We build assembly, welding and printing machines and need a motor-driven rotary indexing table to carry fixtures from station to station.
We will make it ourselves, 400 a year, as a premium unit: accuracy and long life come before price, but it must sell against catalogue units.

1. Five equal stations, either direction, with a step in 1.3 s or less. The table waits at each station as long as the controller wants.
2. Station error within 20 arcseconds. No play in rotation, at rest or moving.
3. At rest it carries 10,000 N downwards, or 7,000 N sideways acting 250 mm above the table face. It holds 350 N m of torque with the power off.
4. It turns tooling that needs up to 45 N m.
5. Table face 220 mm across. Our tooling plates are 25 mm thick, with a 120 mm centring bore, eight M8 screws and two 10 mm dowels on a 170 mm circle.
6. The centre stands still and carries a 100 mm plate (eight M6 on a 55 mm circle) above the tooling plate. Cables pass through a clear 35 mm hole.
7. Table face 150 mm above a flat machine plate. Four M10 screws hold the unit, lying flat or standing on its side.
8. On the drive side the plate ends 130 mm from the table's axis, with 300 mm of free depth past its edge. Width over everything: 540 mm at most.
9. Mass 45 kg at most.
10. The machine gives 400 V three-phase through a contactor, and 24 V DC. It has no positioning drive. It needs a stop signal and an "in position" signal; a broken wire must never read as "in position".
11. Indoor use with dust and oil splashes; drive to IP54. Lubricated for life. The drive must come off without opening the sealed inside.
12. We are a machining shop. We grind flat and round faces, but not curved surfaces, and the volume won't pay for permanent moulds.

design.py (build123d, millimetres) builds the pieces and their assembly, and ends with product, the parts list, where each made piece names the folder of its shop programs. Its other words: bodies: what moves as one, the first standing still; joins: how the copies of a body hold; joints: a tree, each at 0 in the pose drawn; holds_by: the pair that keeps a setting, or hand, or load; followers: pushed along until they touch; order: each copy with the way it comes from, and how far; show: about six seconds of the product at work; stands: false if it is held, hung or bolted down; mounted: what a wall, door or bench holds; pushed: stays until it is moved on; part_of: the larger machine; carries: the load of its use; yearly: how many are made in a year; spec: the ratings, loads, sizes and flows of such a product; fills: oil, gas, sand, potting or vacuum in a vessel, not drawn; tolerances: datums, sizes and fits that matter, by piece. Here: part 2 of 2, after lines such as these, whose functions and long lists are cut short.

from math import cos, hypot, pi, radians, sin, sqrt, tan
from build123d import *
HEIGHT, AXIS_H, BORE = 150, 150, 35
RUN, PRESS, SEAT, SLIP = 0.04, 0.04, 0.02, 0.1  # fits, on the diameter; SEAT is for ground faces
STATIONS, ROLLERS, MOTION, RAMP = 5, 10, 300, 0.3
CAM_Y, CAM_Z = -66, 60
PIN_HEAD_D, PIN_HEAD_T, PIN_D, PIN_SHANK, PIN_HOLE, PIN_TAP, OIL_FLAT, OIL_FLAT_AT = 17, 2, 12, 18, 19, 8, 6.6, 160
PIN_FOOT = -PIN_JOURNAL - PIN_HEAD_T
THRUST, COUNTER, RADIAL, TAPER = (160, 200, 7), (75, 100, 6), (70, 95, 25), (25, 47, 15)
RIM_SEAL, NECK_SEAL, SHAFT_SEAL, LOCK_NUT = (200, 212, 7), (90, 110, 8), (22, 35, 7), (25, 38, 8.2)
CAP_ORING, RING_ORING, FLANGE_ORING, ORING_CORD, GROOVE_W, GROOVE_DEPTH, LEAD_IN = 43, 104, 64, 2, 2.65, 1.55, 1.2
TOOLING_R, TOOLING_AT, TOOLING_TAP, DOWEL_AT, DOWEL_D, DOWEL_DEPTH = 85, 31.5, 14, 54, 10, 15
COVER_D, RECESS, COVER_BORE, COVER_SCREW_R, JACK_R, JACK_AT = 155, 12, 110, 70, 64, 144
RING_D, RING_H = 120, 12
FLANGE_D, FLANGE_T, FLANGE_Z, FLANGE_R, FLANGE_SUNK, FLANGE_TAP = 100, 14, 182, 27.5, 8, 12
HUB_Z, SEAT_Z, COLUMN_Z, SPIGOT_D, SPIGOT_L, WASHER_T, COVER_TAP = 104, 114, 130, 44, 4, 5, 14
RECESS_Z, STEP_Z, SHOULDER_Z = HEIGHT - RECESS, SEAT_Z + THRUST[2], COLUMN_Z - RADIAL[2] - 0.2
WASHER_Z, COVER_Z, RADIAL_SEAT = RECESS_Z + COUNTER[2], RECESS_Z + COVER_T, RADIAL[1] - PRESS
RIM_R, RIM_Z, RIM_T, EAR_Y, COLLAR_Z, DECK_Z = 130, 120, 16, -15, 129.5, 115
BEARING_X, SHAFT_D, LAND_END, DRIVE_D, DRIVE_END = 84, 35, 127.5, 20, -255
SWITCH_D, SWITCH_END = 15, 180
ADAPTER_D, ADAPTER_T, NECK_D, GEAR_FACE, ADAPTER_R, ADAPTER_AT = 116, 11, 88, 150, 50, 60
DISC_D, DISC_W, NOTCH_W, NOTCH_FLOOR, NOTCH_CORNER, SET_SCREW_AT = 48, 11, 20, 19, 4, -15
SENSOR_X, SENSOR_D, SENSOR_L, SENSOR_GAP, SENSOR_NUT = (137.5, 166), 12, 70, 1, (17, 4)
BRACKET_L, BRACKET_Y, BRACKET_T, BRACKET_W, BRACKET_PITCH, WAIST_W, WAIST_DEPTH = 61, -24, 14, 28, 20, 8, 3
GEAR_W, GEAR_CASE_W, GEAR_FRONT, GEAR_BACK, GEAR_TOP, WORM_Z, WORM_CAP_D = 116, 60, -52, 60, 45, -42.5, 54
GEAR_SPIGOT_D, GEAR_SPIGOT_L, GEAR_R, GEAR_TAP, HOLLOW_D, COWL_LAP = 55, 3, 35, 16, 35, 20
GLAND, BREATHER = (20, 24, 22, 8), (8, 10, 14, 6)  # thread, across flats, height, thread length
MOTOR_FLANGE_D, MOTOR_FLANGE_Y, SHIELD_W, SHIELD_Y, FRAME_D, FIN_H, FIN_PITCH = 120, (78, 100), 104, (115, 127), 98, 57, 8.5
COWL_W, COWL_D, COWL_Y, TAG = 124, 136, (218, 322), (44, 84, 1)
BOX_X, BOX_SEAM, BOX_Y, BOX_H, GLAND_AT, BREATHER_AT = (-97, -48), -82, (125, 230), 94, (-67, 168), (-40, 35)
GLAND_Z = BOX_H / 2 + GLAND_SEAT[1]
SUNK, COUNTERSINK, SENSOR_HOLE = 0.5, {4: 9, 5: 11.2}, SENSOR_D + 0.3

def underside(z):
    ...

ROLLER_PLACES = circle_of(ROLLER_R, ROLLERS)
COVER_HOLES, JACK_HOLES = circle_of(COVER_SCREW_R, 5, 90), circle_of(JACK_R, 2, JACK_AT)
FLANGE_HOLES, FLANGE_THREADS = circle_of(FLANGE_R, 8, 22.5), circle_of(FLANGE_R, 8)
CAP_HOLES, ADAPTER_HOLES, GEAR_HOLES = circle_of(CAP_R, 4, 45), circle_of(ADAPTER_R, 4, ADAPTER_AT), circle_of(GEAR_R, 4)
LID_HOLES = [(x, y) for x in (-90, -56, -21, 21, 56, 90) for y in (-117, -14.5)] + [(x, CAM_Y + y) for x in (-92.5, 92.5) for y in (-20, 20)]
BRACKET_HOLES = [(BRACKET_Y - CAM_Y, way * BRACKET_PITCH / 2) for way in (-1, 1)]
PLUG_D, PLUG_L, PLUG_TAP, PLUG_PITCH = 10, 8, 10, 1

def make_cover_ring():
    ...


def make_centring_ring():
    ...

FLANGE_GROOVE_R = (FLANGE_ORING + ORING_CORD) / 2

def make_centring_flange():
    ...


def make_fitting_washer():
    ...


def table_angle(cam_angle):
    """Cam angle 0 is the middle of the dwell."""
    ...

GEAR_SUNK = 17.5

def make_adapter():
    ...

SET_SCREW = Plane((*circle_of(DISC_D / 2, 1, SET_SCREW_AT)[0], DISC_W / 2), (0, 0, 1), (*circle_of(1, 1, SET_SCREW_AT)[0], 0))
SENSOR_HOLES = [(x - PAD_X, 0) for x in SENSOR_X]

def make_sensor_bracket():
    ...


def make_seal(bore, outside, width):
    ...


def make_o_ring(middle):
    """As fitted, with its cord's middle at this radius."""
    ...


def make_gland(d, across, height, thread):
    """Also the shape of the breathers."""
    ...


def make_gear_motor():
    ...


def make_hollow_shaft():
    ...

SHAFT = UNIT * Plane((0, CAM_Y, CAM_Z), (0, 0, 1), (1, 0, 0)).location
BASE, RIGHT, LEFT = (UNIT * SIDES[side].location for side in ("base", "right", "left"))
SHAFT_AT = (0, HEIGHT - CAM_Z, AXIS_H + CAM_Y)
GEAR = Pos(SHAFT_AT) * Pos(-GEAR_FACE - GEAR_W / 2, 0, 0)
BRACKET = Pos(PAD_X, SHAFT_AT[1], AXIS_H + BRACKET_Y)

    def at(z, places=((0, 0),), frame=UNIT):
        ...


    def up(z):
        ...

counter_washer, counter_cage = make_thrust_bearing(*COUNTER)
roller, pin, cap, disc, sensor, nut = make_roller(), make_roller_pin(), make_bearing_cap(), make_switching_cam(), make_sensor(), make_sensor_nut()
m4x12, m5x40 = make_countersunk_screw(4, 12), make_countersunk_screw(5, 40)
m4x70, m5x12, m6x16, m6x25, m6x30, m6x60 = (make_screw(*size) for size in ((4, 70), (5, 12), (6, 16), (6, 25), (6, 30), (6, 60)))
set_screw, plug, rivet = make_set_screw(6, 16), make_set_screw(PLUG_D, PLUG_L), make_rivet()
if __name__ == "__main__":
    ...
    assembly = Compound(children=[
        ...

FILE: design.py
        *[place * Rot(0, 0, OIL_FLAT_AT + 360 * k / ROLLERS) * pin for k, place in enumerate(at(HUB_Z, ROLLER_PLACES))],  # Roller pin
        *[place * Rot(180, 0, 0) * m5x40 for place in at(HUB_Z + PIN_FOOT, ROLLER_PLACES)],  # Pin screw
        up(WASHER_Z) * Rot(180, 0, 0) * counter_washer,  # Counter bearing washer-1
        up(WASHER_Z) * Rot(180, 0, 0) * counter_cage,  # Counter bearing cage-1
        up(WASHER_Z) * make_fitting_washer(),  # Fitting washer-1
        up(RECESS_Z + GROOVE_DEPTH / 2) * make_o_ring((COVER_BORE + ORING_CORD) / 2 - GROOVE_W),  # Centring ring O-ring-1
        up(RECESS_Z) * make_cover_ring(),  # Cover ring-1
        *[place * m6x16 for place in at(COVER_Z - 6 - SUNK, COVER_HOLES)],  # Cover ring screw
        up(COVER_Z) * make_centring_ring(),  # Centring ring-1
        up(COVER_Z + RING_H - NECK_SEAL[2]) * make_seal(*NECK_SEAL),  # Neck seal-1
        up(COLUMN_Z + GROOVE_DEPTH / 2) * make_o_ring(FLANGE_GROOVE_R),  # Flange O-ring-1
        up(FLANGE_Z) * make_centring_flange(),  # Centring flange-1
        *[place * m6x60 for place in at(FLANGE_Z - FLANGE_SUNK, FLANGE_HOLES)],  # Flange screw
        LEFT * make_adapter(),  # Adapter-1
        *[place * m6x25 for place in at(ADAPTER_T, ADAPTER_HOLES, LEFT)],  # Adapter screw
        *[place * m6x30 for place in at(-GEAR_SUNK, GEAR_HOLES, LEFT * underside(0).location)],  # Gearbox screw
        GEAR * make_gear_motor(),  # Gear motor-1
        SHAFT * Pos(0, 0, -GEAR_FACE - GEAR_W / 2) * make_hollow_shaft(),  # Gear motor hollow shaft-1
        GEAR * Pos(0, COWL_Y[0] - 2, FIN_H) * Box(*TAG, align=(Align.CENTER, Align.MAX, Align.MIN)),  # Gear motor plate-1
        GEAR * Plane.YZ.offset(GEAR_CASE_W / 2).location * Pos(BREATHER_AT) * make_gland(*BREATHER),  # Breather-1
        GEAR * Pos(*GLAND_AT, GLAND_Z) * make_gland(*GLAND),  # Cable gland-1
        *[SHAFT * Pos(0, 0, x - DISC_W / 2) * disc for x in SENSOR_X],  # Switching cam
        *[SHAFT * Pos(0, 0, x - DISC_W / 2) * SET_SCREW.location * Pos(0, 0, (SWITCH_D - RUN - DISC_D) / 2 + 16) * set_screw for x in SENSOR_X],  # Set screw
        BRACKET * make_sensor_bracket(),  # Sensor bracket-1
        *[place * m4x70 for place in at(BRACKET_L, BRACKET_HOLES, RIGHT)],  # Bracket screw
        *[place * sensor for place in at(CAM_Y + DISC_D / 2 + SENSOR_GAP - BRACKET_Y, SENSOR_HOLES, BRACKET)],  # Sensor
        *[place * nut for z in (BRACKET_T / 2, -BRACKET_T / 2 - SENSOR_NUT[1]) for place in at(z, SENSOR_HOLES, BRACKET)],  # Sensor nut
    ])


def copies(name, count, first=1):
    return [f"{name}-{k}" for k in range(first, first + count)]


def made(name, material, finish):
    return {name: {"folder": name.lower().replace(" ", "_"), "material": material, "finish": finish}}


def thread(male, d, pitch, start, end):
    return [{"male": male, "d": d, "pitch": pitch, "from": [0, 0, start], "to": [0, 0, end]}]


def seal(size):
    return {"bought": "radial shaft seal {}x{}x{} NBR, with dust lip".format(*size), "material": "rubber NBR", "finish": "black rubber"}


def put(what, way, travel):
    return {"put": [what] if isinstance(what, str) else what, "from": way, "travel": travel}


def group(name, first, *steps):
    return {"group": name, "steps": [{"put": [first] if isinstance(first, str) else first}, *steps]}


FRONT, BACK, PLUS_X, MINUS_X, ABOVE, BELOW = [0, -1, 0], [0, 1, 0], [1, 0, 0], [-1, 0, 0], [0, 0, 1], [0, 0, -1]
GEAR_MOTOR = "helical-worm gear motor 230/400 V 0.25 kW 45 rpm 40 Nm IP54, brake 24 V DC 3.2 Nm, hollow shaft 20"
THRUST_NAME, COUNTER_NAME = "needle thrust bearing AXK 160200 with 2 washers AS", "needle thrust bearing AXK 75100 with 2 washers AS"
RADIAL_NAME, TAPER_NAME = "needle bearing NKI 70/25 C2, 70x95x25", "taper roller bearing 32005, 25x47x15"
STEEL = {"material": "bearing steel 100Cr6", "finish": "steel"}

product = {
    "name": "Motorised cam rotary indexing table",
    "yearly": 400,
    "part_of": "assembly machine", "stands": False, "mounted": ["Housing-1"],
    # That machine brings the cables, overload relay and earth to the terminal box and the sensors' plugs, and guards table and switching cams.
    "pieces": {
        **made("Housing", "aluminium A356", "#8b8b93 paint"),  # its machined faces are masked and stay bright
        **made("Base cover", "mild steel S235", "zinc steel"),
        **made("Gasket", "rubber NBR", "black rubber"),
        **made("Rating plate", "aluminium 5052-H32", "aluminium"),
        **made("Barrel cam", "nitriding steel 31CrMoV9", "steel"),
        **made("Cam shaft", "alloy steel 42CrMo4", "blackened steel"),
        **made("Spacer", "steel C45", "steel"),
        **made("Nut ring", "steel C45", "steel"),
        **made("Shim", "spring steel", "steel"),
        **made("Bearing cap", "free-cutting steel 11SMnPb30", "#c6bf80 zinc steel"),
        **made("Table", "alloy steel 42CrMo4", "steel"),
        **made("Roller", "bearing steel 100Cr6", "steel"),
        **made("Roller pin", "case-hardening steel 16MnCr5", "blackened steel"),
        **made("Fitting washer", "steel C45", "steel"),
        **made("Cover ring", "steel C45", "steel"),
        **made("Centring ring", "steel C45", "blackened steel"),
        **made("Centring flange", "steel C45", "steel"),
        **made("Adapter", "aluminium 6061-T6", "aluminium"),
        **made("Switching cam", "free-cutting steel 11SMnPb30", "#cfcfb0 zinc steel"),
        **made("Sensor bracket", "mild steel S235", "blackened steel"),
        "Gear motor": {"bought": GEAR_MOTOR, "material": "aluminium A380", "finish": "#757e94 paint", "grams": 11000, "threads": [
            *[{"male": False, "d": 6, "pitch": 1, "from": [GEAR_W / 2, y, z], "to": [GEAR_W / 2 - GEAR_TAP, y, z]} for y, z in GEAR_HOLES],
            {"male": False, "d": BREATHER[0], "pitch": 1, "from": [GEAR_CASE_W / 2, *BREATHER_AT], "to": [GEAR_CASE_W / 2 - BREATHER[3] - 2, *BREATHER_AT]},
            {"male": False, "d": GLAND[0], "pitch": 1.5, "from": [*GLAND_AT, GLAND_Z], "to": [*GLAND_AT, GLAND_Z - GLAND[3] - 4]}]},
        "Gear motor hollow shaft": {"bought": GEAR_MOTOR, "material": "steel C45", "finish": "steel"},
        "Gear motor plate": {"bought": GEAR_MOTOR, "material": "aluminium 5052-H32", "finish": "aluminium"},
        "Breather": {"bought": "breather valve M8x1", "material": "brass C360", "finish": "nickel", "threads": thread(True, BREATHER[0], 1, 0, -BREATHER[3])},
        "Vent plug": {"bought": "breather valve M10x1", "material": "brass C360", "finish": "nickel", "threads": thread(True, PLUG_D, PLUG_PITCH, 0, -PLUG_L)},
        "Cable gland": {"bought": "cable gland M20x1.5", "material": "brass C360", "finish": "nickel", "grams": 35, "threads": thread(True, GLAND[0], 1.5, 0, -GLAND[3])},
        "Sensor": {"bought": "inductive sensor M12x1 24 V DC PNP normally closed, range 2 mm, M12 plug", "material": "brass C360", "finish": "steel", "grams": 25, "threads": thread(True, SENSOR_D, 1, 0, SENSOR_L - 22)},
        "Sensor nut": {"bought": "sensor lock nut M12x1", "material": "brass C360", "finish": "nickel", "threads": thread(False, SENSOR_D, 1, 0, SENSOR_NUT[1])},
        # Each thrust cage is drawn in one with its second washer, each cone with its rollers, the outer ring with its needles
        "Thrust bearing washer": {"bought": THRUST_NAME, **STEEL}, "Thrust bearing cage": {"bought": THRUST_NAME, "grams": 385, **STEEL},
        "Counter bearing washer": {"bought": COUNTER_NAME, **STEEL}, "Counter bearing cage": {"bought": COUNTER_NAME, "grams": 90, **STEEL},
        "Needle bearing inner ring": {"bought": RADIAL_NAME, **STEEL}, "Needle bearing outer ring": {"bought": RADIAL_NAME, "grams": 300, **STEEL},
        "Taper bearing cone": {"bought": TAPER_NAME, **STEEL}, "Taper bearing cup": {"bought": TAPER_NAME, **STEEL},
        "Rim seal": seal(RIM_SEAL), "Neck seal": seal(NECK_SEAL), "Shaft seal": seal(SHAFT_SEAL),
        **{name: {"bought": f"ORING {bore}x{ORING_CORD}", "material": "rubber NBR"} for name, bore in (
            ("O-ring", CAP_ORING), ("Centring ring O-ring", RING_ORING), ("Flange O-ring", FLANGE_ORING))},
        # The nut's locking ring, the plugs' taper and the plate pins' grooves aren't drawn
        "Lock nut": {"bought": "self-locking slotted shaft nut M25x1.5, 38 x 8.2", "material": "steel C45", "finish": "steel", "threads": thread(False, LOCK_NUT[0], 1.5, 0, LOCK_NUT[2])},
        "Cam key": {"bought": "parallel key DIN 6885 A 8x7x63", "material": "steel C45", "finish": "steel"},
        "Drive key": {"bought": "parallel key DIN 6885 A 6x6x70", "material": "steel C45", "finish": "steel"},
        "Oil plug": {"bought": "screw plug DIN 906 M10x1, with sealant", "material": "steel C45", "finish": "zinc steel", "threads": thread(True, PLUG_D, PLUG_PITCH, 0, -PLUG_L)},
        "Plate pin": {"bought": "round head grooved pin ISO 8746 2x5", "material": "steel C45", "finish": "zinc steel"},
        "Base cover screw": {"bought": "ISO10642 M4x12"}, "Pin screw": {"bought": "ISO10642 M5x40"}, "Set screw": {"bought": "ISO4026 M6x16", "finish": "blackened steel"},
        **{name: {"bought": f"ISO4762 {size}", "finish": "blackened steel"} for name, size in (
            ("Cap screw", "M5x12"), ("Cover ring screw", "M6x16"), ("Flange screw", "M6x60"),
            ("Adapter screw", "M6x25"), ("Gearbox screw", "M6x30"), ("Bracket screw", "M4x70"))}},
    "bodies": {
        "frame": ["Housing-1"],
        "cam": ["Cam shaft-1", "Barrel cam-1", "Cam key-1", "Drive key-1", "Spacer-1", "Nut ring-1", "Lock nut-1", "Gear motor hollow shaft-1",
                *copies("Taper bearing cone", 2), *copies("Switching cam", 2), *copies("Set screw", 2)],
        "table": ["Table-1", "Cover ring-1", "Centring ring-1", "Centring ring O-ring-1", "Neck seal-1", "Thrust bearing cage-1", "Counter bearing cage-1", "Needle bearing outer ring-1",
                  *copies("Roller", ROLLERS), *copies("Roller pin", ROLLERS), *copies("Pin screw", ROLLERS), *copies("Cover ring screw", len(COVER_HOLES))]},
    # The seals' rubber jackets and the plate pins press by an oversize that isn't drawn; all screws are set with thread locker
    "joins": [
        *[[pin, "Table-1", "press"] for pin in copies("Roller pin", ROLLERS)], *[[pin, "Housing-1", "press"] for pin in copies("Plate pin", 4)],
        *[[cone, "Cam shaft-1", "press"] for cone in copies("Taper bearing cone", 2)], *[[f"Shaft seal-{k}", f"Bearing cap-{k}", "press"] for k in (1, 2)],
        ["Needle bearing inner ring-1", "Housing-1", "press"], ["Needle bearing outer ring-1", "Table-1", "press"],
        ["Centring ring-1", "Cover ring-1", "press"], ["Neck seal-1", "Centring ring-1", "press"], ["Rim seal-1", "Housing-1", "press"]],
    "joints": [
        {"name": "cam", "type": "hinge", "on": "frame", "moves": "cam", "at": SHAFT_AT, "axis": PLUS_X, "holds_by": ["Gear motor hollow shaft-1", "Gear motor-1"]},
        {"name": "table", "type": "hinge", "on": "frame", "moves": "table", "at": [0, 0, AXIS_H], "axis": FRONT}],
    "followers": [{"joint": "table", "between": ["Roller-8", "Barrel cam-1"], "pushed": True}],  # all ten rollers take their turn in the tracks
    "order": [
        {"put": ["Housing-1"]},
        put("Barrel cam-1", BACK, 120),
        group("shaft", "Cam shaft-1", put("Cam key-1", FRONT, 20)),
        put("@shaft", MINUS_X, 320),
        put("Spacer-1", PLUS_X, 150),
        put(["Taper bearing cone-1", "Taper bearing cup-1"], PLUS_X, 110),
        put("Nut ring-1", PLUS_X, 100),
        put("Lock nut-1", PLUS_X, 100),  # with a tube spanner, 45 across, over the shaft's end
        put(["Taper bearing cone-2", "Taper bearing cup-2"], MINUS_X, 190),
        *[step for k, way, travel in ((1, PLUS_X, 100), (2, MINUS_X, 180)) for step in (
            put(f"Shim-{k}", way, travel),
            group(f"cap {k}", f"Bearing cap-{k}", put(f"Shaft seal-{k}", [-way[0], 0, 0], 40), put(f"O-ring-{k}", [-way[0], 0, 0], 15)),
            put(f"@cap {k}", way, travel),
            put(copies("Cap screw", 4, 4 * k - 3), way, 40))],
        put(["Thrust bearing washer-1", "Thrust bearing cage-1"], FRONT, 30),  # packed with lithium EP grease, as is the rim seal
        put("Rim seal-1", FRONT, 20),
        put("Needle bearing inner ring-1", FRONT, 40),  # the bearing is picked to suit its two seats, for 0 to 0.01 of preload once pressed in
        group("table", "Table-1", put("Needle bearing outer ring-1", BACK, 40), put(copies("Roller", ROLLERS), BACK, 20), put(copies("Roller pin", ROLLERS), BACK, 40), put(copies("Pin screw", ROLLERS), BACK, 50)),
        put("@table", FRONT, 60),
        group("rings", "Cover ring-1", put("Centring ring-1", FRONT, 20), put("Neck seal-1", FRONT, 20), put("Centring ring O-ring-1", BACK, 15)),
        # The flange's pilot carries washer and counter bearing in, stuck on with grease; the preload is tried beforehand without the rings.
        group("centre", "Centring flange-1", put("@rings", BACK, 50), put("Fitting washer-1", BACK, 30),
              put(["Counter bearing washer-1", "Counter bearing cage-1"], BACK, 30), put("Flange O-ring-1", BACK, 15)),
        put("@centre", FRONT, 40),
        put(copies("Flange screw", len(FLANGE_HOLES)), FRONT, 80),
        put(copies("Cover ring screw", len(COVER_HOLES)), FRONT, 40),
        put("Gasket-1", BACK, 15),
        put("Base cover-1", BACK, 15),
        put(copies("Base cover screw", len(LID_HOLES)), BACK, 25),
        put(copies("Oil plug", 3), PLUS_X, 30),
        put("Rating plate-1", BELOW, 40),
        put(copies("Plate pin", 4), BELOW, 40),
        put("Drive key-1", FRONT, 20),
        group("drive", ["Gear motor-1", "Gear motor hollow shaft-1", "Gear motor plate-1"], put("Breather-1", PLUS_X, 40), put("Cable gland-1", ABOVE, 30),
              put("Adapter-1", PLUS_X, 20), put(copies("Gearbox screw", 4), PLUS_X, 60)),
        put("@drive", MINUS_X, 160),
        *[{"put": [screw], "path": [[-26, 0, 0], [100 * v for v in way]]} for screw, way in zip(copies("Adapter screw", 4), (FRONT, ABOVE, ABOVE, BELOW))],
        put("Switching cam-1", PLUS_X, 60),
        put("Switching cam-2", PLUS_X, 30),
        put(copies("Set screw", 2), [0, -cos(radians(SET_SCREW_AT)), -sin(radians(SET_SCREW_AT))], 25),
        group("sensors", "Sensor bracket-1", put(copies("Sensor", 2), ABOVE, 40), put(copies("Sensor nut", 2), ABOVE, 60), put(copies("Sensor nut", 2, 3), BELOW, 20)),
        put("@sensors", BACK, 120),
        put(copies("Bracket screw", 2), PLUS_X, 80),
        put("Vent plug-1", PLUS_X, 30)],  # the oil goes in here, up to the level plug
    "show": [{"move": {"cam": angle, "table": round(table_angle(angle), 3)}, "seconds": 0.06 if angle % 360 else 0.6, "steady": True} for angle in range(15, 3 * 360 + 1, 15)],
    "carries": [{"on": ["Table-1"], "newtons": 12000, "way": BACK}],
    # Cam and taper bearings dip in the oil, and the cam carries it to the rollers. The table's three bearings lie above it when the unit is on its base, and are greased for life.
    "fills": [{"in": "Housing-1", "of": "mineral oil", "litres": 0.6}],
    "tolerances": {"Housing": {"features": [{"at": [(RADIAL[0] + SEAT) / 2, 0, COLUMN_Z - RADIAL[2] / 2], "size": "js6", "ra": 0.8}]}},  # the needle bearing's seat: 70 m6
    "spec": {"volts": 400, "watts": 250, "ip": 54, "grams": 36800, "size": [None, None, AXIS_H + RIM_R],
             "mates": [["Table-1", f"PCD {2 * TOOLING_R}"], ["Centring flange-1", f"PCD {2 * FLANGE_R:g}"], ["Cam shaft-1", f"keyed shaft {DRIVE_D}"], ["Sensor bracket-1", "sensor bracket M12"]],
             "work": [{"drive": "cam", "by": "motor", "out": "table", "travel": 360 / STATIONS, "newtons": 50000, "rated": 40000}],
             "loads": [{"on": "Table-1", "newtons": 8000, "way": BELOW}, {"on": "Table-1", "newtons": 8000, "way": BELOW, "at": [0, -250, AXIS_H]},
                       {"joint": "table", "newton_metres": 400}]},
}
